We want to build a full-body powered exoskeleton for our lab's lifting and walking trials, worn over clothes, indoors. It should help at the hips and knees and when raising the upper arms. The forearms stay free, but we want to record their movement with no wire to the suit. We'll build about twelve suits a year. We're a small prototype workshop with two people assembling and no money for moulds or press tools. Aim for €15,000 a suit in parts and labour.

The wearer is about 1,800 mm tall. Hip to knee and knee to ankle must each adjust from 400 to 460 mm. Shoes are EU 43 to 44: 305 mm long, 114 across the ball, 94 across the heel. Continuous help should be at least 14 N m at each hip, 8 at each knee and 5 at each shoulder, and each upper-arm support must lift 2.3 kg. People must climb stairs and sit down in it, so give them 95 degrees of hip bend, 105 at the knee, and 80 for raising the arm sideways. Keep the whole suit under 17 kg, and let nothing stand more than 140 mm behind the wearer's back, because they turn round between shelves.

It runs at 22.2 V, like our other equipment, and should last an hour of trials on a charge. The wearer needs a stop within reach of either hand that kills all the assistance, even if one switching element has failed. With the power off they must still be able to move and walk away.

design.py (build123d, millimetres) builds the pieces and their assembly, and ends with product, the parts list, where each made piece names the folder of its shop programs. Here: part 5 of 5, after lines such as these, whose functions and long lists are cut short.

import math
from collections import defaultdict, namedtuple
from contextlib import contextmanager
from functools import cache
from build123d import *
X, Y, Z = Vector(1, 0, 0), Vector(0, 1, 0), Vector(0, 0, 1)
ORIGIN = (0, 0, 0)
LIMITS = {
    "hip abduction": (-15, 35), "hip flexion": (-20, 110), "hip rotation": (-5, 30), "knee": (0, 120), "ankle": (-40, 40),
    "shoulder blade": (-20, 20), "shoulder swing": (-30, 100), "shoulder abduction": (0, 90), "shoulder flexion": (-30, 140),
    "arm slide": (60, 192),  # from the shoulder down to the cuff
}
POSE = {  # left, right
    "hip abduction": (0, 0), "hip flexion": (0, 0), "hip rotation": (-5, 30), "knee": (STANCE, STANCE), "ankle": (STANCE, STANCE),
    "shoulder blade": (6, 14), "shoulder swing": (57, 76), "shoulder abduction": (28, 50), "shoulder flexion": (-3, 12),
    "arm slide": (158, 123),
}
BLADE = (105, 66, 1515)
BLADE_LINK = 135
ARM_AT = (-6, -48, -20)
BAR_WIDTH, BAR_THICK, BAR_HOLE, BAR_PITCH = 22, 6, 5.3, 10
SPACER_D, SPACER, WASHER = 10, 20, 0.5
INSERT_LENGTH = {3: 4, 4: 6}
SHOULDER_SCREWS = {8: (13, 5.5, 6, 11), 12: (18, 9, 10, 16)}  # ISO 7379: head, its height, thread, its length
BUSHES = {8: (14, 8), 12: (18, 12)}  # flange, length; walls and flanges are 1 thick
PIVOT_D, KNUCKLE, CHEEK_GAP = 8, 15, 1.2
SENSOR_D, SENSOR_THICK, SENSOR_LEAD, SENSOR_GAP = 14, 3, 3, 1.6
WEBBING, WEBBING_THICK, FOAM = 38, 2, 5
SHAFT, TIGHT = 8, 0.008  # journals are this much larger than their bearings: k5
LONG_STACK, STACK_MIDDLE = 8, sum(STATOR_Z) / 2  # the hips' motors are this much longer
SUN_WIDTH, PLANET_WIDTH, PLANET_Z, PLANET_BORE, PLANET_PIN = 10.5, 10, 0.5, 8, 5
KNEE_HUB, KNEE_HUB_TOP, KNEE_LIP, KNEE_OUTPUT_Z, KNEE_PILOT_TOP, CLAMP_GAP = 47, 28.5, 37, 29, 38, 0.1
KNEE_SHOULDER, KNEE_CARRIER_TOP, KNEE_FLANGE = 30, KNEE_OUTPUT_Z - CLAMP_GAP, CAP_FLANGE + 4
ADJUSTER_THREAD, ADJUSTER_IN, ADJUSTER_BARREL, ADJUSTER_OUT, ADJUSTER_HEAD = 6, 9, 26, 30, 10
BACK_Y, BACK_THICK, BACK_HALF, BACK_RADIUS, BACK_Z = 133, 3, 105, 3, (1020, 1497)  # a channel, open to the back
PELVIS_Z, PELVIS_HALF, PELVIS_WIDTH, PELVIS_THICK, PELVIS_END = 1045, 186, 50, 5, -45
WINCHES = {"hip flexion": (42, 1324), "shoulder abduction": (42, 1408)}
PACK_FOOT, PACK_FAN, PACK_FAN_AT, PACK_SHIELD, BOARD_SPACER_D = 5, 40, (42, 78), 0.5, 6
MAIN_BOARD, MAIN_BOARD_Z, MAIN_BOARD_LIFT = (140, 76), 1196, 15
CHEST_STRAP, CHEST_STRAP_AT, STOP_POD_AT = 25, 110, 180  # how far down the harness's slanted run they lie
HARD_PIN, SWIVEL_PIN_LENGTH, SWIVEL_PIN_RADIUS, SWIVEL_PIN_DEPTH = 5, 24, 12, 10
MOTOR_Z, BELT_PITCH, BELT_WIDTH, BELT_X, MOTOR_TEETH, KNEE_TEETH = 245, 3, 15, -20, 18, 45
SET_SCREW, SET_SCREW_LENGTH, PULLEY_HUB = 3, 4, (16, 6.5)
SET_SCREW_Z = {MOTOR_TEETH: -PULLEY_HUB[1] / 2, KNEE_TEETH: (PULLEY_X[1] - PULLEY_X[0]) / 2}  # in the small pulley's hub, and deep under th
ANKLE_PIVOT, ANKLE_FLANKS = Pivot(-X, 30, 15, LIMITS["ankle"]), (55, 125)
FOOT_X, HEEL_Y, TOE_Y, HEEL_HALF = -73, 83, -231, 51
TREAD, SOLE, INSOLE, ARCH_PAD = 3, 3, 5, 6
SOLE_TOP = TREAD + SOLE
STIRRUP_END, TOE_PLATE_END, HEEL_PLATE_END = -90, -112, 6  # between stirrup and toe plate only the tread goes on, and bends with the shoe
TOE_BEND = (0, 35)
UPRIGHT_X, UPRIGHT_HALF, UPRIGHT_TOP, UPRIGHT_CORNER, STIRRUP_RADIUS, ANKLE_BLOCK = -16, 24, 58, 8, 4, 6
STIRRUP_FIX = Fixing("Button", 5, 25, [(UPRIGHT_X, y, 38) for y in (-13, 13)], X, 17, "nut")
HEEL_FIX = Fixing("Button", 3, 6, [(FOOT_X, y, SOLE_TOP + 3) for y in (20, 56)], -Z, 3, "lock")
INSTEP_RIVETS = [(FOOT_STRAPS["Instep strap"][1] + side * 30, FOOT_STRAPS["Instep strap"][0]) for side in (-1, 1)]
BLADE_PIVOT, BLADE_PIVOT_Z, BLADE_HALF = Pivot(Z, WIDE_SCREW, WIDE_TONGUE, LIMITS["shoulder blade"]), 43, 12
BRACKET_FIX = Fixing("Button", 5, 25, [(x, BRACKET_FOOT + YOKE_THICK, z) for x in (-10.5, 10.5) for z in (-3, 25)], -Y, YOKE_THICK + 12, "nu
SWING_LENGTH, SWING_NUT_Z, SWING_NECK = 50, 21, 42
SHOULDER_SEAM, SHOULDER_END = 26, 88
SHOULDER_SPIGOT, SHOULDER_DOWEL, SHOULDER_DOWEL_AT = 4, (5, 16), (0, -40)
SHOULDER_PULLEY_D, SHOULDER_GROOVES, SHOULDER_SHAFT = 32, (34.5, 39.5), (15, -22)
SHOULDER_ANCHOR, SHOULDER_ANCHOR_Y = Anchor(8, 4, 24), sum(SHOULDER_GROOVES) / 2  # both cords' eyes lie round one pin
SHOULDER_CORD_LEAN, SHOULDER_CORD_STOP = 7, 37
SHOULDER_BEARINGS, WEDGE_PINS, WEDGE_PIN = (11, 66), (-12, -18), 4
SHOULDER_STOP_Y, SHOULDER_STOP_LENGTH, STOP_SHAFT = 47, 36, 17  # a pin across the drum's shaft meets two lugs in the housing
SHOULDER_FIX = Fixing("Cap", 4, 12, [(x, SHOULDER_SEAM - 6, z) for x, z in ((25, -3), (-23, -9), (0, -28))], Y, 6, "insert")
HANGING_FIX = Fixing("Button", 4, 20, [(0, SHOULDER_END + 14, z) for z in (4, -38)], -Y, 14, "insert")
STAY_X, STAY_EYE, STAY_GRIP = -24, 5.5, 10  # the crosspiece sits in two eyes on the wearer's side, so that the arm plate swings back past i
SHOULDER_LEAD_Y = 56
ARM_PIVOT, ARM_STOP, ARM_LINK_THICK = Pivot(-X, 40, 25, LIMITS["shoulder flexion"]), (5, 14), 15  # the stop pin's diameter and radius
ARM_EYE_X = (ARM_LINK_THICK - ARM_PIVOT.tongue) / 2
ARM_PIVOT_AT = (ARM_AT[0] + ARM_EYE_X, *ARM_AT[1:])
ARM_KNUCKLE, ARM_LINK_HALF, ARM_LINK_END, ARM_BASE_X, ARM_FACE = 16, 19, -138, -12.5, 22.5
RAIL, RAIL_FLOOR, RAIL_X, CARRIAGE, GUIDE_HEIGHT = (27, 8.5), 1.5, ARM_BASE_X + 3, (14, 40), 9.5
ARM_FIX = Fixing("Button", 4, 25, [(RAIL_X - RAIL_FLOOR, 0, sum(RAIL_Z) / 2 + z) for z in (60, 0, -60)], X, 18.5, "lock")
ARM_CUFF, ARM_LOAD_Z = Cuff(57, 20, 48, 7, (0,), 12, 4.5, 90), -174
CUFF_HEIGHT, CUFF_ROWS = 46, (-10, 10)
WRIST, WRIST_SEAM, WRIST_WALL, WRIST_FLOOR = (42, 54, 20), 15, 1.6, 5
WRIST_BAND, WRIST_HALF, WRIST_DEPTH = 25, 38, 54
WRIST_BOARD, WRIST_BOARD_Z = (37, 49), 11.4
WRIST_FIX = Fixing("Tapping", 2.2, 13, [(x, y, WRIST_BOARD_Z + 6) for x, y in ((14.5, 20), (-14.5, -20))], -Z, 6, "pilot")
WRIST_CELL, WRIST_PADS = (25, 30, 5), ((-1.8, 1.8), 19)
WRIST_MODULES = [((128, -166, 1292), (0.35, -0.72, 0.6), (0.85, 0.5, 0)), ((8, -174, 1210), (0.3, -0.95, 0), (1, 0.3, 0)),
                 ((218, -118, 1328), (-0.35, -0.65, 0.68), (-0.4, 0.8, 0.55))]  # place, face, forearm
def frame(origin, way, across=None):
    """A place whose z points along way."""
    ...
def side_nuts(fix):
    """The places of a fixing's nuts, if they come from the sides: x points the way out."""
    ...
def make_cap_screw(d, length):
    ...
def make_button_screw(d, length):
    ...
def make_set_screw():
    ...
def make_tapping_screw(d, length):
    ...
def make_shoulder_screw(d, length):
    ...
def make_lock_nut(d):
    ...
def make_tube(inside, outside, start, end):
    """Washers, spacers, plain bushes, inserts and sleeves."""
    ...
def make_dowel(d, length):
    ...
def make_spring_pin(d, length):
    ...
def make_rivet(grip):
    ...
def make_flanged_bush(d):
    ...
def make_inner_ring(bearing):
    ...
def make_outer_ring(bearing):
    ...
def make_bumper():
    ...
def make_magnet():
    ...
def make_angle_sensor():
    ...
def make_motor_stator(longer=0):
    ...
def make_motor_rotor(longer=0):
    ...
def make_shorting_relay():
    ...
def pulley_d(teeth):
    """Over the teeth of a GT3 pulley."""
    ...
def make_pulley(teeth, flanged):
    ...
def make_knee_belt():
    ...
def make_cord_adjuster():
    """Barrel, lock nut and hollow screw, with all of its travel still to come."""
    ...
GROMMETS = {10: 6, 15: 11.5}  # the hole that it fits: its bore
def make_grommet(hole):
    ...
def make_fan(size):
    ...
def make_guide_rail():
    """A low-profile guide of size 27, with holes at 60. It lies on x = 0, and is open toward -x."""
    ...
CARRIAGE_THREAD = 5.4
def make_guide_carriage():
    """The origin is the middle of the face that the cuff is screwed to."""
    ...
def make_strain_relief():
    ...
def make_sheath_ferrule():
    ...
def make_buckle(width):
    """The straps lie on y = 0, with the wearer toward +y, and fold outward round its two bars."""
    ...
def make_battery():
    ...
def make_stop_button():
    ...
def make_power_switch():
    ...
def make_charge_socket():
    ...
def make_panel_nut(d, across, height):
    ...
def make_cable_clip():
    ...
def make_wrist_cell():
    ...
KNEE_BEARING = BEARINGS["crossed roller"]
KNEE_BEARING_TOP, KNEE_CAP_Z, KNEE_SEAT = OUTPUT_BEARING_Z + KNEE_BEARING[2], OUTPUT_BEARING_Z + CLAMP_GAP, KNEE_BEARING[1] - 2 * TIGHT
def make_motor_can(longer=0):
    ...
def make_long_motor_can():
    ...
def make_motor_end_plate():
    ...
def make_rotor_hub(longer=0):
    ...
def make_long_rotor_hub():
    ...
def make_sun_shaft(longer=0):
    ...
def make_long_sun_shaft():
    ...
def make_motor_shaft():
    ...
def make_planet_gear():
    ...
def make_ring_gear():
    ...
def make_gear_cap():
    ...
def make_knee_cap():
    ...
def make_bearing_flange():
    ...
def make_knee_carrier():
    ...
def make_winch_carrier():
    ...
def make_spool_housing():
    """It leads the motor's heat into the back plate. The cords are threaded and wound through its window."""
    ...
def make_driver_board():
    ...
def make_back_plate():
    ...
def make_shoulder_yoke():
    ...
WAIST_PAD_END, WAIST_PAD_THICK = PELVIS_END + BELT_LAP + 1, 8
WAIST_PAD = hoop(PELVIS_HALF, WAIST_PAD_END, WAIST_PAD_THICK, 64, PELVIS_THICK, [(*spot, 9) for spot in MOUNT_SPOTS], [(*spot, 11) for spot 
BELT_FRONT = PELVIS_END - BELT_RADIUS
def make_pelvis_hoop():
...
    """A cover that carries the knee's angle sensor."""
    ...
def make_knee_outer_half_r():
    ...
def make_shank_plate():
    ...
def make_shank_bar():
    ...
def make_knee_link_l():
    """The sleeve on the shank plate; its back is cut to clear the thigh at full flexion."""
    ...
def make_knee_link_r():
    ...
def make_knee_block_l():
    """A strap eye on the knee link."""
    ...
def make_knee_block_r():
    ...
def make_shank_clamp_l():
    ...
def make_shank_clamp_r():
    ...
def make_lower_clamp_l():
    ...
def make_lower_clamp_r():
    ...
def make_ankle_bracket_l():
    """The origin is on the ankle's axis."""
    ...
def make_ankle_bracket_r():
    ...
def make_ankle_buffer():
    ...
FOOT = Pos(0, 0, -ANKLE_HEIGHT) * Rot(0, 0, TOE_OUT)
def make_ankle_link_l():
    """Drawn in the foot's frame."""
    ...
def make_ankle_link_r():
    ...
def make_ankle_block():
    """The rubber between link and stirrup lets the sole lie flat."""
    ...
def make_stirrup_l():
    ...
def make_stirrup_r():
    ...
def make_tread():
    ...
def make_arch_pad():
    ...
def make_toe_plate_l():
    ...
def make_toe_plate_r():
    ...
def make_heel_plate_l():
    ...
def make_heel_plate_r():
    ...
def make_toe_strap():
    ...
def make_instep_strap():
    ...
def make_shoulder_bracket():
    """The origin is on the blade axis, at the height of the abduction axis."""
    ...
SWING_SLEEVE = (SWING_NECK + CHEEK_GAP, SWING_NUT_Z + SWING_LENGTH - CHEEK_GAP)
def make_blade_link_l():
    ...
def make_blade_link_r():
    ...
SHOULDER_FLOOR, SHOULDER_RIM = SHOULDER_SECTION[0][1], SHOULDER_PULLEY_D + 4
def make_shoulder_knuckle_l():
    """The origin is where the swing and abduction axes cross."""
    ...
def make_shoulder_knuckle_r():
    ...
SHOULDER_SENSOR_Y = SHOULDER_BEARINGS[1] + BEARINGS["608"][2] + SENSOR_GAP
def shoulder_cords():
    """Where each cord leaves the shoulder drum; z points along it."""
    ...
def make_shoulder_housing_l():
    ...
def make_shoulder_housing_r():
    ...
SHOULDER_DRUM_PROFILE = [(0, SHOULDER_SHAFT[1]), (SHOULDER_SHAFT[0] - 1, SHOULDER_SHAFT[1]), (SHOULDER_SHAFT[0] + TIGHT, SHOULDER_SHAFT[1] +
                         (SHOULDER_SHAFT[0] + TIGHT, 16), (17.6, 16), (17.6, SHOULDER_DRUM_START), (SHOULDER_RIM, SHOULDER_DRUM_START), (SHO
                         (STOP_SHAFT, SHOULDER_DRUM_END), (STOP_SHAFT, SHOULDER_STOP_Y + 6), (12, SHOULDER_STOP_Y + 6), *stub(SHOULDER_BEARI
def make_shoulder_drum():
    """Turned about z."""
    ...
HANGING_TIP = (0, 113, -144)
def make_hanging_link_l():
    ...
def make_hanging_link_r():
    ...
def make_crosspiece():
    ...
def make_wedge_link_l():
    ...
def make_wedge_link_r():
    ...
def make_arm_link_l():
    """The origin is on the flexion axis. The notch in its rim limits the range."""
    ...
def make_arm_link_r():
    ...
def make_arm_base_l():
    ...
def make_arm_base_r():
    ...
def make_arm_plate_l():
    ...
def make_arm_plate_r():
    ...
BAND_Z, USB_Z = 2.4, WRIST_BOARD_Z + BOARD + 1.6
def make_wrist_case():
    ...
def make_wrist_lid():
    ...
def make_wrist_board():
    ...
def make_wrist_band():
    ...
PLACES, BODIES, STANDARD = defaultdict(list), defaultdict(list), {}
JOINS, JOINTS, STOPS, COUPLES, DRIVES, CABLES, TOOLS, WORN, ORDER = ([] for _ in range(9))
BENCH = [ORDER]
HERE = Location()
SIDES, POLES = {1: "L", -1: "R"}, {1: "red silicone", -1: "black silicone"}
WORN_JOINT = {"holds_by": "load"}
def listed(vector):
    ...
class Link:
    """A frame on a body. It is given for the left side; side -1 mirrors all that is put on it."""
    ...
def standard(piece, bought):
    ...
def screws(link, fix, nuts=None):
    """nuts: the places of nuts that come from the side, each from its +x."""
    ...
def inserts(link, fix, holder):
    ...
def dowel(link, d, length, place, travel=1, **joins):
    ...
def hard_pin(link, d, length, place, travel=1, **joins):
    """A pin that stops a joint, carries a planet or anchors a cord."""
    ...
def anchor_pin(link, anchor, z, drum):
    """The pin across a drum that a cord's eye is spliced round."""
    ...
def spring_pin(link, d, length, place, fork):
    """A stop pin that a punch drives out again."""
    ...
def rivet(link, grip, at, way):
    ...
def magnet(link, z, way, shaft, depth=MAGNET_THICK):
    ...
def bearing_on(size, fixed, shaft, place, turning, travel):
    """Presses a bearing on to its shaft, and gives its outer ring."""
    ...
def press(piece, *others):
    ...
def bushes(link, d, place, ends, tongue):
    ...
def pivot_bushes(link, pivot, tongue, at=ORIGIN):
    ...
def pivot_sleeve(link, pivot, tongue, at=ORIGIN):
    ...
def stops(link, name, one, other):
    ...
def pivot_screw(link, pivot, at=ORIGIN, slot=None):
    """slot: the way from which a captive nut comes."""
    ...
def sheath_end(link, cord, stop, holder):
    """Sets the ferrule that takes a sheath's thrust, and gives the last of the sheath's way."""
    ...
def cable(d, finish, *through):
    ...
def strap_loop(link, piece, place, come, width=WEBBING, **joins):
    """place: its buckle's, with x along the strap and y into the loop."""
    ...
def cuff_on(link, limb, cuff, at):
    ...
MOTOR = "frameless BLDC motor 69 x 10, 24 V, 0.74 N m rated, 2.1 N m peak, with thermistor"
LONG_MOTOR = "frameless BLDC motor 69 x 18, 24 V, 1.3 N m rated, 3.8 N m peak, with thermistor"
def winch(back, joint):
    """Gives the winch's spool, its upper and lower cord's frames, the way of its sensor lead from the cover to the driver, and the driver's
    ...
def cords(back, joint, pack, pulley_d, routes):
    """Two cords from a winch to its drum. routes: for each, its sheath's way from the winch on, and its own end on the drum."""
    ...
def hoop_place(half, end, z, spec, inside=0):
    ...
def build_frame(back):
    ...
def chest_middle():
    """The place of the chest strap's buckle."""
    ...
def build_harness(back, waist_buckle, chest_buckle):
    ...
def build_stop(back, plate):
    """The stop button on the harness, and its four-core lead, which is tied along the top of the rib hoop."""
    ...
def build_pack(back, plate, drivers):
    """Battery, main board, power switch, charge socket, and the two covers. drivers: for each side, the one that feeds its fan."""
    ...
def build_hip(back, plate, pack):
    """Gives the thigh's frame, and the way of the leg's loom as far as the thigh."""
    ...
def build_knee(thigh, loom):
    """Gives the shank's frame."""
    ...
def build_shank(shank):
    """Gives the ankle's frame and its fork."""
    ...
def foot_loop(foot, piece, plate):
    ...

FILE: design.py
def build_foot(ankle, fork):
    tongue = ankle.joint("ankle", "foot", ORIGIN, ANKLE_PIVOT.axis, lifted=True, **WORN_JOINT)
    foot = tongue.moved(FOOT)
    with foot.group("foot", -Z, 40):
        stirrup = foot.put(foot.named("Stirrup"))
        foot.put("Ankle block", Pos(UPRIGHT_X + SOLE + ANKLE_BLOCK / 2, 0, 0), X, 10)
        with foot.group("ankle link", X, 15):
            link = foot.put(foot.named("Ankle link"))
            pivot_bushes(tongue, ANKLE_PIVOT, link)
        screws(foot, STIRRUP_FIX)
        foot.put(foot.named("Heel plate"), HERE, (-0.3, 0, 1), 60)
        screws(foot, HEEL_FIX)
        foot.put("Arch pad", Pos(0, 0, SOLE_TOP + ARCH_PAD / 2), (-0.3, 0, 1), 60, even="z", glue=stirrup)
        foot_loop(foot, "Instep strap", stirrup)
        for spot in INSTEP_RIVETS:
            rivet(foot, SOLE + WEBBING_THICK, (*spot, SOLE_TOP + WEBBING_THICK), Z)
        tread = foot.put("Tread", Pos(0, 0, TREAD / 2), -Z, 10, even="z", glue=stirrup)
        bend = Vector(FOOT_X, (STIRRUP_END + TOE_PLATE_END) / 2, TREAD / 2)
        toe = foot.hinge(foot.named("toe"), foot.named("toe"), bend, -X, range=list(TOE_BEND), flexes=tread).moved(Pos(-bend))
        foot_loop(toe, "Toe strap", toe.put(foot.named("Toe plate"), HERE, Z, 40, glue=tread))
    pivot_screw(ankle, ANKLE_PIVOT)
    stops(ankle, "ankle", fork, link)


# ================================================================ arm

ARM_LOAD = 2.3  # kg that each arm plate lifts


def build_arm(back, pack):
    fixed, pivot_at = back.moved(Pos(BLADE)), (0, 0, BLADE_PIVOT_Z)
    bracket = fixed.put("Shoulder bracket", HERE, -Y, 15)
    screws(fixed, BRACKET_FIX, side_nuts(BRACKET_FIX))
    blade = fixed.joint("shoulder blade", "shoulder blade", ORIGIN, Z, **WORN_JOINT)
    sleeve = blade.moved(Pos(BLADE_LINK, 0, 0))
    knuckle = sleeve.joint("shoulder swing", "shoulder", ORIGIN, -Z, **WORN_JOINT)
    wedge = knuckle.joint("shoulder abduction", "shoulder drum", ORIGIN, -Y)
    turning = wedge.moved(frame(ORIGIN, Y))
    arm = wedge.joint("shoulder flexion", "arm", ARM_AT, ARM_PIVOT.axis, **WORN_JOINT)
    with blade.group("blade link", (1, -0.5, 0), 40):
        link = blade.put(back.named("Blade link"))
        pivot_sleeve(blade, BLADE_PIVOT, link, pivot_at)
        bushes(sleeve, PIVOT_D, HERE, SWING_SLEEVE, link)
    pivot_screw(fixed, BLADE_PIVOT, pivot_at)
    stops(back, "shoulder blade", bracket, link)
    with knuckle.group("shoulder", -Z, 25):
        neck = knuckle.put(back.named("Shoulder knuckle"))
        knuckle.put(standard("Lock nut M6", "ISO10511 M6"), frame((0, 0, SWING_NUT_Z), -Z, Y), -Y, 25)
        with knuckle.group("shoulder drum", Y, 60):
            drum = turning.put("Shoulder drum", even="y")
            stop = hard_pin(turning, HARD_PIN, SHOULDER_STOP_LENGTH, frame((-SHOULDER_STOP_LENGTH / 2, 0, SHOULDER_STOP_Y), X), press=drum)
            anchor_pin(turning, SHOULDER_ANCHOR, SHOULDER_ANCHOR_Y, drum)
            front, rear = (bearing_on(size, knuckle, drum, frame((0, y, 0), Y), wedge.body, travel) for size, y, travel in zip(("6802", "608"), SHOULDER_BEARINGS, (-45, 15)))
            magnet(turning, SHOULDER_DRUM_PROFILE[-1][1], Z, drum)
        with knuckle.group("shoulder housing", Y, 55):
            housing = knuckle.put(back.named("Shoulder housing"))
            knuckle.fit("Angle sensor", frame((0, SHOULDER_SENSOR_Y, 0), Y), -60, glue=housing)
            inserts(knuckle, SHOULDER_FIX, housing)
            inserts(knuckle, HANGING_FIX, housing)
            dowel(knuckle, *SHOULDER_DOWEL, frame((SHOULDER_DOWEL_AT[0], SHOULDER_SEAM - 6, SHOULDER_DOWEL_AT[1]), Y), -1, glue=housing)
            ends = [sheath_end(knuckle, cord, SHOULDER_CORD_STOP, housing) for cord in shoulder_cords()]
        press(neck, front)
        press(housing, rear)
        screws(knuckle, SHOULDER_FIX)
        knuckle.put("Crosspiece", Pos(STAY_X, 0, 0), -Z, 25, glue=housing)
        with knuckle.group("hanging link", Y, 35):
            knuckle.fit("Grommet 10", frame(HANGING_TIP, -Z), 12, press=knuckle.put(back.named("Hanging link")))
        screws(knuckle, HANGING_FIX)
        fork = wedge.put(back.named("Wedge link"), HERE, -Y, 30)
        for y in WEDGE_PINS:
            dowel(wedge, WEDGE_PIN, 24, frame((12, y, 0), -X), press=drum)
    knuckle.fit(f"Shoulder screw {PIVOT_D}x{SWING_LENGTH}", Pos(0, 0, SWING_NUT_Z + SWING_LENGTH), 75)
    stops(back, "shoulder swing", neck, link)
    stops(back, "shoulder abduction", stop, housing)
    cuff = arm.slide("arm slide", "arm cuff", (RAIL_X - GUIDE_HEIGHT, 0, 0), -Z, **WORN_JOINT)
    with arm.group("arm", (0, -1, -1), 40):
        base = arm.put(back.named("Arm base"))
        tongue = arm.put(back.named("Arm link"), HERE, X, 20)
        pivot_bushes(arm, ARM_PIVOT, tongue, (ARM_EYE_X, 0, 0))
        with arm.group("arm plate", X, 15):
            plate = arm.put(back.named("Arm plate"))
            inserts(arm, ARM_FIX, plate)
        _, carriage = arm.step([arm.lay("Guide rail", Pos(RAIL_X, 0, 0), even="y"), cuff.lay("Guide carriage", even="y")], -X, 20)
        screws(arm, ARM_FIX)
        between = (ARM_FIX.spots[1][2] + ARM_FIX.spots[2][2]) / 2  # the carriage is pushed between two of the rail's screws
        BENCH[-1][-1]["aside"] = {carriage: listed(arm.point((RAIL_X - GUIDE_HEIGHT, 0, between)) - cuff.point(ORIGIN))}
        cuff_on(cuff, "Arm", ARM_CUFF, ORIGIN)
    stops(back, "arm slide", base, carriage)
    pivot_screw(wedge, ARM_PIVOT, ARM_PIVOT_AT, slot=-Z)
    stop_place = frame(ARM_PIVOT_AT, ARM_PIVOT.axis, Y) * Pos(ARM_STOP[1], 0, -ARM_PIVOT.length / 2)
    stops(back, "shoulder flexion", spring_pin(wedge, ARM_STOP[0], ARM_PIVOT.length, stop_place, fork), tongue)
    TOOLS.append({"on": base, "at": listed(arm.point((ARM_BASE_X, 0, ARM_LOAD_Z))), "payload_kg": ARM_LOAD})

    routes = []
    for k, (cord, last) in enumerate(zip(shoulder_cords()[::-1], ends[::-1])):
        sheath = [back.via((190, 150 + 8 * k, 1368 - 22 * k), (1, -0.3, -0.1)), knuckle.moved(cord).via((0, 0, SHOULDER_CORD_STOP + 35), -Z), *last]
        routes.append((sheath, Link(wedge.body, knuckle.place * cord, knuckle.side).via(ORIGIN, -Z)))
    cords(back, "shoulder abduction", pack, SHOULDER_PULLEY_D, routes)
    lead_y = SHOULDER_SENSOR_Y + SENSOR_THICK / 2
    cable(SENSOR_LEAD, "black rubber", knuckle.via((0, lead_y, -SENSOR_D / 2), -Z), knuckle.via((0, lead_y - 10, -22), -Y), knuckle.via((0, SHOULDER_LEAD_Y, -34), -Z),
          knuckle.via((0, SHOULDER_LEAD_Y, SHOULDER_FLOOR - 8), -Z), back.via((220, 200, 1390), (-1, 0.1, 0.1)), *pack[2])  # its loop lets the arm reach across the chest


def build_wrist(body, at, face, forearm):
    link = Link(body, frame(at, face, forearm))
    with link.group("wrist module", Z, 20):
        case = link.put("Wrist case")
        link.put("Wrist cell", Pos(0, 0, WRIST_FLOOR), Z, 15, glue=case)
        link.put("Wrist board", Pos(0, 0, WRIST_BOARD_Z), Z, 10)
        link.put("Wrist lid", HERE, Z, 10)
        screws(link, WRIST_FIX)
        WORN.append(strap_loop(link, "Wrist band", frame((0, 0, BAND_Z - WRIST_DEPTH), X, Y), -Z, WRIST_BAND))
    for x, finish in zip(WRIST_PADS[0], POLES.values()):
        cable(0.8, finish, link.via((x, WRIST_CELL[1] / 2, WRIST_FLOOR + WRIST_CELL[2] / 2), Y), link.via((x, WRIST_PADS[1], WRIST_BOARD_Z), Z))


def build():
    back, drivers = Link("back"), {}
    plate, pelvis = build_frame(back)
    buckles = back.put(f"Buckle {WEBBING}", Pos(0, BELT_FRONT, PELVIS_Z), -Y, 20), back.put(f"Buckle {CHEST_STRAP}", chest_middle(), -Y, 20)
    for side in SIDES:
        half = Link(back.body, side=side)
        hip_winch, shoulder_winch = (winch(half, joint) for joint in WINCHES)
        build_harness(half, *buckles)
        build_foot(*build_shank(build_knee(*build_hip(half, plate, hip_winch))))
        build_arm(half, shoulder_winch)
        drivers[side] = hip_winch[3]
    build_stop(Link(back.body, side=-1), plate)
    build_pack(back, plate, drivers)
    WORN.append(back.put("Waist pad", hoop_place(PELVIS_HALF, WAIST_PAD_END, PELVIS_Z, WAIST_PAD, PELVIS_THICK), Z, 70, glue=pelvis))
    WORN.append(back.put("Back pad", Pos(0, BACK_Y, 0), -Y, 20, glue=plate))
    for module in WRIST_MODULES:
        build_wrist(back.body, *module)


# ================================================================ what the pieces are made of

WHITE, CREAM, BLACK = "white plastic", "#e4e1c6 plastic", "black plastic"
ALUMINIUM, STRUT = "aluminium 6061-T6", "dark grey anodised"


def handed(*names):
    return [f"{name} {hand}" for name in names for hand in SIDES.values()]


MADE = [
    ("PETG", WHITE, ["Shoulder bracket", "Wrist case", "Wrist lid",
                     *handed("Flank block", "Hip mount", "Hip bracket", "Hip cap", "Hip block", "Thigh clamp", "Thigh housing", "Thigh lid", "Knee block",
                             "Blade link", "Shoulder knuckle", "Shoulder housing", "Hanging link", "Wedge link", "Arm link", "Arm base", "Arm plate")]),
    ("PETG", CREAM, ["Knee inner half", *handed("Knee outer half", "Knee link", "Shank clamp", "Lower clamp", "Ankle bracket", "Ankle link", "Toe plate", "Heel plate")]),
    ("PETG", BLACK, ["Winch cover", "Battery cover", "Battery tray", "Stop pod", "Belt guard", "Thigh cuff", "Shank cuff", "Arm cuff", "Arm trough"]),
    (ALUMINIUM, STRUT, ["Thigh bar", "Thigh plate", "Shank plate", "Shank bar"]),
    (ALUMINIUM, "black anodised", ["Shoulder yoke"]),
    ("aluminium 5052-H32", "black anodised", ["Back plate", "Pack shield", "Pelvis hoop", "Rib hoop", "Strap clamp", *handed("Stirrup")]),
    (ALUMINIUM, "aluminium", ["Motor can", "Long motor can", "Motor end plate", "Rotor hub", "Long rotor hub", "Gear cap", "Knee cap", "Spool housing",
                              "Bearing flange", "Hip drum", "Swivel sleeve", "Pivot sleeve", "Shoulder drum", "Crosspiece"]),
    ("aluminium 7075-T6", "aluminium", ["Knee carrier", "Winch carrier", "Ring gear"]),
    ("steel C45", "steel", ["Sun shaft", "Long sun shaft", "Motor shaft", "Planet gear"]),
    ("fabric", "black fabric", ["Belt strap", "Harness strap", "Harness tail", "Chest strap", "Thigh strap", "Shank strap", "Arm strap", "Toe strap", "Instep strap", "Wrist band"]),
    ("foam", "black foam", ["Waist pad", "Back pad", "Battery pad", "Thigh liner", "Shank liner", "Arm liner", "Trough liner", "Arch pad"]),
    ("foam", "#d8c412 foam", ["Shoulder pad"]),
    ("rubber", "black rubber", ["Tread", "Ankle block", "Ankle buffer"]),
    ("FR4", "green plastic", ["Driver board", "Main board", "Wrist board"]),
]


def bought(name, material, finish, grams, *threads):
    """threads: (male, diameter, pitch, from z, to z)."""
    words = {"threads": [{"male": male, "d": d, "pitch": pitch, "from": [0, 0, start], "to": [0, 0, end]} for male, d, pitch, start, end in threads]} if threads else {}
    return {"bought": name, "material": material, "finish": finish, "grams": grams, **words}


def timing_pulley(teeth, rim, grams):
    outside, z = round(pulley_d(teeth) if teeth == KNEE_TEETH else PULLEY_HUB[0], 2), SET_SCREW_Z[teeth]
    thread = {"male": False, "d": SET_SCREW, "pitch": 0.5, "from": [outside / 2, 0, z], "to": [SHAFT / 2, 0, z]}
    return {**bought(f"timing pulley GT3 3M, {teeth} teeth, {rim}, bore {SHAFT}", "aluminium", "aluminium", grams), "threads": [thread]}


def shoulder_screw(d, length, grams, more=""):
    thread, run = SHOULDER_SCREWS[d][2:]
    return {f"Shoulder screw {d}x{length}": bought(f"shoulder screw ISO 7379 {d} x {length}, M{thread}{more}", "steel", "steel", grams,
                                                   (True, thread, {6: 1, 10: 1.5}[thread], -length, -length - run))}


GUIDE = "low-profile linear guide, size 27, rail 170 long, polymer carriage"
CROSSED_ROLLER = "crossed roller bearing 25 x 41 x 8, sealed"
BOUGHT = {
    "Motor stator": bought(MOTOR, "steel", "copper", 175),
    "Motor rotor": bought(MOTOR, "steel", "nickel", 50),
    "Long motor stator": bought(LONG_MOTOR, "steel", "copper", 265),
    "Long motor rotor": bought(LONG_MOTOR, "steel", "nickel", 75),
    "Planet bush": bought("sintered bronze bush 5 x 8 x 10", "bronze", "bronze", 2),
    "Motor pulley": timing_pulley(MOTOR_TEETH, "flanged, with hub", 10),
    "Knee pulley": timing_pulley(KNEE_TEETH, "plain", 58),
    "Knee belt": bought("timing belt GT3 3M-585-15", "rubber", "black rubber", 24),
    "Bearing crossed roller outer ring": bought(CROSSED_ROLLER, "steel", "steel", 30),
    "Bearing crossed roller inner ring": bought(CROSSED_ROLLER, "steel", "steel", 20),
    "Bearing spacer": bought("ground spacer ring for a bearing's inner ring, 25 x 30 x 2.5", "steel", "steel", 4),
    "Guide rail": bought(GUIDE, "aluminium", "black anodised", 49),
    "Guide carriage": {**bought(GUIDE, "acetal (POM)", BLACK, 12),
                       "threads": [{"male": False, "d": 4, "pitch": 0.7, "from": [0, 0, z], "to": [CARRIAGE_THREAD, 0, z]} for z in CUFF_ROWS]},
    "Fan 40": bought("fan 40 x 40 x 10, 12 V 1 W", "PA6", BLACK, 14),
    "Fan 30": bought("fan 30 x 30 x 10, 12 V 0.8 W", "PA6", BLACK, 8),
    "Strut spacer": bought("aluminium spacer 10 x 5.3 x 20", "aluminium", "aluminium", 3),
    "Board spacer": bought("nylon spacer 6 x 3.2 x 15", "PA6", BLACK, 0.3),
    "Angle sensor": bought("potted magnetic angle sensor, 14 mm, 3.3 V, 14 bit", "PA6", BLACK, 1.5),
    "Shorting relay": bought("relay 29 x 12.7 x 15.7, 2 changeover contacts 8 A, 12 V coil", "PA6", BLACK, 14),
    "Cord adjuster": bought("long barrel cable adjuster M6 with lock nut, 20 mm of travel", "aluminium", "aluminium", 5, (True, ADJUSTER_THREAD, 1, 0, -ADJUSTER_IN)),
    "Sheath ferrule": bought("end cap 10 x 10 for a 5 mm cable sheath", "aluminium", "aluminium", 1.5),
    "Strain relief": bought("cable strain relief for an 8 mm hole and 5 mm cable", "rubber", "black rubber", 1),
    **{f"Grommet {hole}": bought(f"cable bushing for a {hole} mm hole", "rubber", "black rubber", hole / 10) for hole in GROMMETS},
    "Cable clip": bought("self-adhesive stand-off cable clip for 5 mm", "PA6", BLACK, 1),
    "Battery": bought("LiPo battery 22.2 V 5 Ah with balancing protection board and thermistor", "PVC", "dark grey plastic", 760),
    "Stop button": bought("latching mushroom stop button 16 mm, 2 NC, 30 V 3 A", "PA6", "red plastic", 24, (True, 16, 1, 0, -10)),
    "Stop button nut": bought("panel nut M16 x 1", "PA6", BLACK, 1, (False, 16, 1, 0, 3)),
    "Power switch": bought("latching push switch 12 mm, 1 NO, 36 V 2 A", "PA6", BLACK, 5, (True, 12, 0.75, 0, -9)),
    "Power switch nut": bought("panel nut M12 x 0.75", "PA6", BLACK, 0.5, (False, 12, 0.75, 0, 2.5)),
    "Charge socket": {"bought": "JACK 5.5x2.1"},
    "Charge socket nut": {"bought": "ISO4035 M8x1"},
    "Wrist cell": bought("LiPo cell 3.7 V 350 mAh with protection circuit and thermistor", "aluminium", "aluminium", 8),
    **{f"Buckle {width}": bought(f"side-release buckle {width} mm", "acetal (POM)", BLACK, grams) for width, grams in ((WEBBING, 12), (WRIST_BAND, 7))},
    **{f"Flanged bush {d}": bought(f"flanged polymer plain bearing {d} x {d + 2} x {length}", "acetal (POM)", "dark grey plastic", d / 12) for d, (_, length) in BUSHES.items()},
    **shoulder_screw(8, 30, 19), **shoulder_screw(8, 40, 23), **shoulder_screw(8, 50, 27), **shoulder_screw(8, 60, 31), **shoulder_screw(12, 60, 76, ", with nylon patch"),
}


def both(**moves):
    """A move of the left joints, and of the right ones: (left, right) in the joints' own angles."""
    return {f"{name.replace('_', ' ')} {hand}": angle - POSE[name.replace("_", " ")][k] for name, angles in moves.items() for k, (hand, angle) in enumerate(zip("LR", angles))}


def raised(angle):
    """Both arms at an angle of abduction, with their cuffs where the wearer's arms take them."""
    top, bottom = LIMITS["arm slide"]
    slide = round(bottom - (bottom - top) * math.tan(math.radians(angle / 2)))
    return {"shoulder_abduction": (angle, angle), "arm_slide": (slide, slide)}


def copies(name, shape):
    return [place * shape for place in PLACES[name]]


if __name__ == "__main__":
    build()
    assembly = Compound(children=[
        *copies("Back plate", make_back_plate()),  # Back plate
        *copies("Pelvis hoop", make_pelvis_hoop()),  # Pelvis hoop
        *copies("Rib hoop", make_rib_hoop()),  # Rib hoop
        *copies("Shoulder yoke", make_shoulder_yoke()),  # Shoulder yoke
        *copies("Belt strap", make_belt_strap()),  # Belt strap
        *copies("Harness strap", make_harness_strap()),  # Harness strap
        *copies("Harness tail", make_harness_tail()),  # Harness tail
        *copies("Chest strap", make_chest_strap()),  # Chest strap
        *copies("Strap clamp", make_strap_clamp()),  # Strap clamp
        *copies("Stop pod", make_stop_pod()),  # Stop pod
        *copies("Shoulder pad", make_shoulder_pad()),  # Shoulder pad
        *copies("Long motor can", make_long_motor_can()),  # Long motor can
        *copies("Long sun shaft", make_long_sun_shaft()),  # Long sun shaft
        *copies("Long rotor hub", make_long_rotor_hub()),  # Long rotor hub
        *copies("Motor end plate", make_motor_end_plate()),  # Motor end plate
        *copies("Driver board", make_driver_board()),  # Driver board
        *copies("Ring gear", make_ring_gear()),  # Ring gear
        *copies("Winch carrier", make_winch_carrier()),  # Winch carrier
        *copies("Planet gear", make_planet_gear()),  # Planet gear
        *copies("Gear cap", make_gear_cap()),  # Gear cap
        *copies("Spool housing", make_spool_housing()),  # Spool housing
        *copies("Motor can", make_motor_can()),  # Motor can
        *copies("Sun shaft", make_sun_shaft()),  # Sun shaft
        *copies("Rotor hub", make_rotor_hub()),  # Rotor hub
        *copies("Flank block L", make_flank_block_l()),  # Flank block L
        *copies("Hip mount L", make_hip_mount_l()),  # Hip mount L
        *copies("Hip bracket L", make_hip_bracket_l()),  # Hip bracket L
        *copies("Hip drum", make_hip_drum()),  # Hip drum
        *copies("Hip cap L", make_hip_cap_l()),  # Hip cap L
        *copies("Hip block L", make_hip_block_l()),  # Hip block L
        *copies("Swivel sleeve", make_swivel_sleeve()),  # Swivel sleeve
        *copies("Pivot sleeve", make_pivot_sleeve()),  # Pivot sleeve
        *copies("Thigh plate", make_thigh_plate()),  # Thigh plate
        *copies("Knee carrier", make_knee_carrier()),  # Knee carrier
        *copies("Knee cap", make_knee_cap()),  # Knee cap
        *copies("Bearing flange", make_bearing_flange()),  # Bearing flange
        *copies("Belt guard", make_belt_guard()),  # Belt guard
        *copies("Shank plate", make_shank_plate()),  # Shank plate
        *copies("Motor shaft", make_motor_shaft()),  # Motor shaft
        *copies("Knee inner half", make_knee_inner_half()),  # Knee inner half
        *copies("Knee outer half L", make_knee_outer_half_l()),  # Knee outer half L
        *copies("Thigh clamp L", make_thigh_clamp_l()),  # Thigh clamp L
        *copies("Thigh bar", make_thigh_bar()),  # Thigh bar
        *copies("Thigh housing L", make_thigh_housing_l()),  # Thigh housing L
        *copies("Thigh lid L", make_thigh_lid_l()),  # Thigh lid L
        *copies("Thigh cuff", make_thigh_cuff()),  # Thigh cuff
        *copies("Thigh liner", make_thigh_liner()),  # Thigh liner
        *copies("Thigh strap", make_thigh_strap()),  # Thigh strap
        *copies("Knee link L", make_knee_link_l()),  # Knee link L
        *copies("Knee block L", make_knee_block_l()),  # Knee block L
        *copies("Shank clamp L", make_shank_clamp_l()),  # Shank clamp L
        *copies("Shank bar", make_shank_bar()),  # Shank bar
        *copies("Lower clamp L", make_lower_clamp_l()),  # Lower clamp L
        *copies("Ankle bracket L", make_ankle_bracket_l()),  # Ankle bracket L
        *copies("Ankle buffer", make_ankle_buffer()),  # Ankle buffer
        *copies("Shank cuff", make_shank_cuff()),  # Shank cuff
        *copies("Shank liner", make_shank_liner()),  # Shank liner
        *copies("Shank strap", make_shank_strap()),  # Shank strap
        *copies("Stirrup L", make_stirrup_l()),  # Stirrup L
        *copies("Ankle block", make_ankle_block()),  # Ankle block
        *copies("Ankle link L", make_ankle_link_l()),  # Ankle link L
        *copies("Toe plate L", make_toe_plate_l()),  # Toe plate L
        *copies("Heel plate L", make_heel_plate_l()),  # Heel plate L
        *copies("Arch pad", make_arch_pad()),  # Arch pad
        *copies("Toe strap", make_toe_strap()),  # Toe strap
        *copies("Instep strap", make_instep_strap()),  # Instep strap
        *copies("Tread", make_tread()),  # Tread
        *copies("Shoulder bracket", make_shoulder_bracket()),  # Shoulder bracket
        *copies("Blade link L", make_blade_link_l()),  # Blade link L
        *copies("Shoulder knuckle L", make_shoulder_knuckle_l()),  # Shoulder knuckle L
        *copies("Shoulder drum", make_shoulder_drum()),  # Shoulder drum
        *copies("Shoulder housing L", make_shoulder_housing_l()),  # Shoulder housing L
        *copies("Crosspiece", make_crosspiece()),  # Crosspiece
        *copies("Hanging link L", make_hanging_link_l()),  # Hanging link L
        *copies("Wedge link L", make_wedge_link_l()),  # Wedge link L
        *copies("Arm base L", make_arm_base_l()),  # Arm base L
        *copies("Arm link L", make_arm_link_l()),  # Arm link L
        *copies("Arm plate L", make_arm_plate_l()),  # Arm plate L
        *copies("Arm cuff", make_arm_cuff()),  # Arm cuff
        *copies("Arm liner", make_arm_liner()),  # Arm liner
        *copies("Arm trough", make_arm_trough()),  # Arm trough
        *copies("Trough liner", make_trough_liner()),  # Trough liner
        *copies("Arm strap", make_arm_strap()),  # Arm strap
        *copies("Flank block R", make_flank_block_r()),  # Flank block R
        *copies("Hip mount R", make_hip_mount_r()),  # Hip mount R
        *copies("Hip bracket R", make_hip_bracket_r()),  # Hip bracket R
        *copies("Hip cap R", make_hip_cap_r()),  # Hip cap R
        *copies("Hip block R", make_hip_block_r()),  # Hip block R
        *copies("Knee outer half R", make_knee_outer_half_r()),  # Knee outer half R
        *copies("Thigh clamp R", make_thigh_clamp_r()),  # Thigh clamp R
        *copies("Thigh housing R", make_thigh_housing_r()),  # Thigh housing R
        *copies("Thigh lid R", make_thigh_lid_r()),  # Thigh lid R
        *copies("Knee link R", make_knee_link_r()),  # Knee link R
        *copies("Knee block R", make_knee_block_r()),  # Knee block R
        *copies("Shank clamp R", make_shank_clamp_r()),  # Shank clamp R
        *copies("Lower clamp R", make_lower_clamp_r()),  # Lower clamp R
        *copies("Ankle bracket R", make_ankle_bracket_r()),  # Ankle bracket R
        *copies("Stirrup R", make_stirrup_r()),  # Stirrup R
        *copies("Ankle link R", make_ankle_link_r()),  # Ankle link R
        *copies("Toe plate R", make_toe_plate_r()),  # Toe plate R
        *copies("Heel plate R", make_heel_plate_r()),  # Heel plate R
        *copies("Blade link R", make_blade_link_r()),  # Blade link R
        *copies("Shoulder knuckle R", make_shoulder_knuckle_r()),  # Shoulder knuckle R
        *copies("Shoulder housing R", make_shoulder_housing_r()),  # Shoulder housing R
        *copies("Hanging link R", make_hanging_link_r()),  # Hanging link R
        *copies("Wedge link R", make_wedge_link_r()),  # Wedge link R
        *copies("Arm link R", make_arm_link_r()),  # Arm link R
        *copies("Arm base R", make_arm_base_r()),  # Arm base R
        *copies("Arm plate R", make_arm_plate_r()),  # Arm plate R
        *copies("Pack shield", make_pack_shield()),  # Pack shield
        *copies("Battery tray", make_battery_tray()),  # Battery tray
        *copies("Main board", make_main_board()),  # Main board
        *copies("Battery cover", make_battery_cover()),  # Battery cover
        *copies("Battery pad", make_battery_pad()),  # Battery pad
        *copies("Winch cover", make_winch_cover()),  # Winch cover
        *copies("Waist pad", make_waist_pad()),  # Waist pad
        *copies("Back pad", make_back_pad()),  # Back pad
        *copies("Wrist case", make_wrist_case()),  # Wrist case
        *copies("Wrist board", make_wrist_board()),  # Wrist board
        *copies("Wrist lid", make_wrist_lid()),  # Wrist lid
        *copies("Wrist band", make_wrist_band()),  # Wrist band
        *copies("Buckle 38", make_buckle(38)),  # Buckle 38
        *copies("Long motor stator", make_motor_stator(LONG_STACK)),  # Long motor stator
        *copies("Long motor rotor", make_motor_rotor(LONG_STACK)),  # Long motor rotor
        *copies("Planet bush", make_tube(PLANET_PIN + 0.04, PLANET_BORE + 0.03, 0, PLANET_WIDTH)),  # Planet bush
        *copies("Cord adjuster", make_cord_adjuster()),  # Cord adjuster
        *copies("Motor stator", make_motor_stator()),  # Motor stator
        *copies("Motor rotor", make_motor_rotor()),  # Motor rotor
        *copies("Shorting relay", make_shorting_relay()),  # Shorting relay
        *copies("Grommet 10", make_grommet(10)),  # Grommet 10
        *copies("Grommet 15", make_grommet(15)),  # Grommet 15
        *copies("Fan 30", make_fan(30)),  # Fan 30
        *copies("Fan 40", make_fan(40)),  # Fan 40
        *copies("Guide rail", make_guide_rail()),  # Guide rail
        *copies("Guide carriage", make_guide_carriage()),  # Guide carriage
        *copies("Bumper", make_bumper()),  # Bumper
        *copies("Flanged bush 8", make_flanged_bush(8)),  # Flanged bush 8
        *copies("Sheath ferrule", make_sheath_ferrule()),  # Sheath ferrule
        *copies("Angle sensor", make_angle_sensor()),  # Angle sensor
        *copies("Shoulder screw 8x50", make_shoulder_screw(8, 50)),  # Shoulder screw 8x50
        *copies("Flanged bush 12", make_flanged_bush(12)),  # Flanged bush 12
        *copies("Shoulder screw 12x60", make_shoulder_screw(12, 60)),  # Shoulder screw 12x60
        *copies("Cable clip", make_cable_clip()),  # Cable clip
        *copies("Motor pulley", make_pulley(MOTOR_TEETH, flanged=True)),  # Motor pulley
        *copies("Knee pulley", make_pulley(KNEE_TEETH, flanged=False)),  # Knee pulley
        *copies("Knee belt", make_knee_belt()),  # Knee belt

        *copies("Strut spacer", make_tube(BAR_HOLE, SPACER_D, 0, SPACER)),  # Strut spacer
        *copies("Strain relief", make_strain_relief()),  # Strain relief
        *copies("Shoulder screw 8x30", make_shoulder_screw(8, 30)),  # Shoulder screw 8x30
        *copies("Shoulder screw 8x40", make_shoulder_screw(8, 40)),  # Shoulder screw 8x40
        *copies("Shoulder screw 8x60", make_shoulder_screw(8, 60)),  # Shoulder screw 8x60
        *copies("Battery", make_battery()),  # Battery
        *copies("Board spacer", make_tube(3.2, BOARD_SPACER_D, 0, MAIN_BOARD_LIFT)),  # Board spacer
        *copies("Stop button", make_stop_button()),  # Stop button
        *copies("Stop button nut", make_panel_nut(16, 19, 3)),  # Stop button nut
        *copies("Power switch", make_power_switch()),  # Power switch
        *copies("Power switch nut", make_panel_nut(12, 14, 2.5)),  # Power switch nut
        *copies("Charge socket", make_charge_socket()),  # Charge socket
        *copies("Charge socket nut", make_panel_nut(8, 13, 4)),  # Charge socket nut
        *copies("Wrist cell", make_wrist_cell()),  # Wrist cell
        *copies("Buckle 25", make_buckle(25)),  # Buckle 25
        *copies("Bearing 608 inner ring", make_inner_ring("608")),  # Bearing 608 inner ring
        *copies("Bearing 608 outer ring", make_outer_ring("608")),  # Bearing 608 outer ring
        *copies("Bearing 688 inner ring", make_inner_ring("688")),  # Bearing 688 inner ring
        *copies("Bearing 688 outer ring", make_outer_ring("688")),  # Bearing 688 outer ring
        *copies("Bearing 6802 inner ring", make_inner_ring("6802")),  # Bearing 6802 inner ring
        *copies("Bearing 6802 outer ring", make_outer_ring("6802")),  # Bearing 6802 outer ring
        *copies("Bearing 6804 inner ring", make_inner_ring("6804")),  # Bearing 6804 inner ring
        *copies("Bearing 6804 outer ring", make_outer_ring("6804")),  # Bearing 6804 outer ring
        *copies("Bearing crossed roller inner ring", make_inner_ring("crossed roller")),  # Bearing crossed roller inner ring
        *copies("Bearing crossed roller outer ring", make_outer_ring("crossed roller")),  # Bearing crossed roller outer ring
        *copies("Bearing spacer", make_tube(KNEE_BEARING[0] + 0.06, KNEE_SHOULDER, KNEE_BEARING_TOP, KNEE_OUTPUT_Z)),  # Bearing spacer
        *copies("Button screw M3x20", make_button_screw(3, 20)),  # Button screw M3x20
        *copies("Button screw M4x8", make_button_screw(4, 8)),  # Button screw M4x8
        *copies("Button screw M4x10", make_button_screw(4, 10)),  # Button screw M4x10
        *copies("Button screw M4x12", make_button_screw(4, 12)),  # Button screw M4x12
        *copies("Button screw M4x20", make_button_screw(4, 20)),  # Button screw M4x20
        *copies("Button screw M5x16", make_button_screw(5, 16)),  # Button screw M5x16
        *copies("Button screw M5x25", make_button_screw(5, 25)),  # Button screw M5x25
        *copies("Cap screw M4x12", make_cap_screw(4, 12)),  # Cap screw M4x12
        *copies("Cap screw M3x45", make_cap_screw(3, 45)),  # Cap screw M3x45
        *copies("Cap screw M3x50", make_cap_screw(3, 50)),  # Cap screw M3x50
        *copies("Cap screw M4x20", make_cap_screw(4, 20)),  # Cap screw M4x20
        *copies("Cap screw M4x30", make_cap_screw(4, 30)),  # Cap screw M4x30
        *copies("Cap screw M4x50", make_cap_screw(4, 50)),  # Cap screw M4x50
        *copies("Cap screw M5x20", make_cap_screw(5, 20)),  # Cap screw M5x20
        *copies("Cap screw M5x25", make_cap_screw(5, 25)),  # Cap screw M5x25
        *copies("Dowel 3x24", make_dowel(3, 24)),  # Dowel 3x24
        *copies("Dowel 3x28", make_dowel(3, 28)),  # Dowel 3x28
        *copies("Dowel 4x12", make_dowel(4, 12)),  # Dowel 4x12
        *copies("Dowel 4x16", make_dowel(4, 16)),  # Dowel 4x16
        *copies("Dowel 4x24", make_dowel(4, 24)),  # Dowel 4x24
        *copies("Dowel 5x16", make_dowel(5, 16)),  # Dowel 5x16
        *copies("Hardened pin 3x14", make_dowel(3, 14)),  # Hardened pin 3x14
        *copies("Hardened pin 4x16", make_dowel(4, 16)),  # Hardened pin 4x16
        *copies("Hardened pin 4x24", make_dowel(4, 24)),  # Hardened pin 4x24
        *copies("Hardened pin 5x16", make_dowel(5, 16)),  # Hardened pin 5x16
        *copies("Hardened pin 5x24", make_dowel(5, 24)),  # Hardened pin 5x24
        *copies("Hardened pin 5x36", make_dowel(5, 36)),  # Hardened pin 5x36
        *copies("Hardened pin 5x50", make_dowel(5, 50)),  # Hardened pin 5x50
        *copies("Insert M3", make_tube(3, 4, -INSERT_LENGTH[3], 0)),  # Insert M3
        *copies("Insert M4", make_tube(4, 5, -INSERT_LENGTH[4], 0)),  # Insert M4
        *copies("Lock nut M3", make_lock_nut(3)),  # Lock nut M3
        *copies("Lock nut M4", make_lock_nut(4)),  # Lock nut M4
        *copies("Lock nut M5", make_lock_nut(5)),  # Lock nut M5
        *copies("Lock nut M6", make_lock_nut(6)),  # Lock nut M6
        *copies("Nylon patch button screw M2.5x6", make_button_screw(2.5, 6)),  # Nylon patch button screw M2.5x6
        *copies("Nylon patch button screw M3x6", make_button_screw(3, 6)),  # Nylon patch button screw M3x6
        *copies("Nylon patch button screw M3x25", make_button_screw(3, 25)),  # Nylon patch button screw M3x25
        *copies("Nylon patch button screw M4x8", make_button_screw(4, 8)),  # Nylon patch button screw M4x8
        *copies("Nylon patch button screw M4x10", make_button_screw(4, 10)),  # Nylon patch button screw M4x10
        *copies("Nylon patch button screw M4x12", make_button_screw(4, 12)),  # Nylon patch button screw M4x12
        *copies("Nylon patch button screw M4x16", make_button_screw(4, 16)),  # Nylon patch button screw M4x16
        *copies("Nylon patch button screw M4x25", make_button_screw(4, 25)),  # Nylon patch button screw M4x25
        *copies("Nylon patch cap screw M3x12", make_cap_screw(3, 12)),  # Nylon patch cap screw M3x12
        *copies("Nylon patch cap screw M3x20", make_cap_screw(3, 20)),  # Nylon patch cap screw M3x20
        *copies("Nylon patch cap screw M3x30", make_cap_screw(3, 30)),  # Nylon patch cap screw M3x30
        *copies("Nylon patch cap screw M4x25", make_cap_screw(4, 25)),  # Nylon patch cap screw M4x25
        *copies("Nylon patch cap screw M5x35", make_cap_screw(5, 35)),  # Nylon patch cap screw M5x35
        *copies("Rivet 4x5", make_rivet(5)),  # Rivet 4x5
        *copies("Spring pin 5x40", make_spring_pin(5, 40)),  # Spring pin 5x40
        *copies("Sensor magnet", make_magnet()),  # Sensor magnet
        *copies("Set screw M3x4", make_set_screw()),  # Set screw M3x4
        *copies("Tapping screw 2.2x13", make_tapping_screw(2.2, 13)),  # Tapping screw 2.2x13
        *copies("Washer M3", make_tube(3.2, 7, 0, WASHER)),  # Washer M3
    ])
    product = {
        "name": "Full-body powered exoskeleton",
        "yearly": 12,
        "pieces": {**{name: {"folder": name.lower().replace(" ", "_"), "material": material, "finish": finish} for material, finish, names in MADE for name in names},
                   **BOUGHT, **STANDARD},
        "bodies": dict(BODIES),
        "joins": JOINS,
        "joints": JOINTS,
        "stops": STOPS,
        "couples": COUPLES,
        "drives": DRIVES,
        "tools": TOOLS,
        # Motor rail: battery, 22.2 V, 30 A fuse on the main board, then a relay and the rail's transistor switch, one behind the other.
        # One contact of the stop button on the chest opens the relay's coil, the other the switch's gate: either cuts all six drives.
        # Logic rails: 3.3 V, 0.3 A, from a converter on the main board and on each driver board. The power switch, behind a 1 A fuse, feeds the main
        # board's converter and the relay's coil. The charge socket (25.5 V, 2 A) feeds the battery through a 3 A fuse and a diode.
        # Each motor (8 A peak from the rail) has its driver board on its back, joined by three phase wires and the two of its thermistor, with the
        # rotor's encoder on its underside. The driver reads its current both ways, and turns the torque down as the winding warms.
        # The controller keeps the six together under 21 A.
        # One four-core loom (rail, return, CAN) runs from the main board to each driver, behind an 8 A fuse: four inside the pack, and one down each leg.
        # Each hip, knee and shoulder has an angle sensor, whose lead ends on the driver of that joint. There are no brakes.
        # Each shoulder's driver board has a relay, whose coil hangs on the driver's 12 V gate supply, and so on the motor rail. At rest its two contacts
        # short the motor's three phases, which slows a falling arm. The driver starts only once they have opened.
        # Fans: 12 V, 0.3 A, from the drivers' gate supply; the hips' drivers feed the two in the winch cover, the knees' the one in each thigh housing.
        # Each wrist module has its own 3.7 V cell, and sends the forearm's motion to the main board by radio.
        "cables": CABLES,
        "order": ORDER,
        "show": [
            {"move": both(hip_flexion=(55, -10), knee=(70, 12), ankle=(10, 15), hip_rotation=(10, 15), shoulder_swing=(15, 15), **raised(25)), "seconds": 1.2},
            {"move": both(hip_flexion=(-10, 55), knee=(12, 70), ankle=(15, -10), hip_abduction=(3, 10), shoulder_flexion=(-20, 30)), "seconds": 1.3},
            {"move": both(hip_flexion=(0, 0), knee=(6, 6), ankle=(6, 6), hip_abduction=(0, 0), shoulder_flexion=(0, 0), **raised(88)), "seconds": 1.3},
            {"move": both(shoulder_swing=(70, 70), shoulder_blade=(-8, -8)), "seconds": 0.8},
            {"move": both(shoulder_swing=(15, 15), shoulder_blade=(6, 6), **raised(60)), "seconds": 0.8},
            {"move": both(**raised(20)), "seconds": 0.6},
        ],
        "stands": False,
        "mounted": WORN,  # nothing is bolted down: the wearer carries the suit by these belts, pads and bands
        "tolerances": {"together": [["Knee carrier", "Shank plate"]]},  # the two dowel holes are reamed through both, with the plate screwed on its pilot
        "spec": {"grams": 13400, "volts": 22.2},  # the mass is an estimate
    }
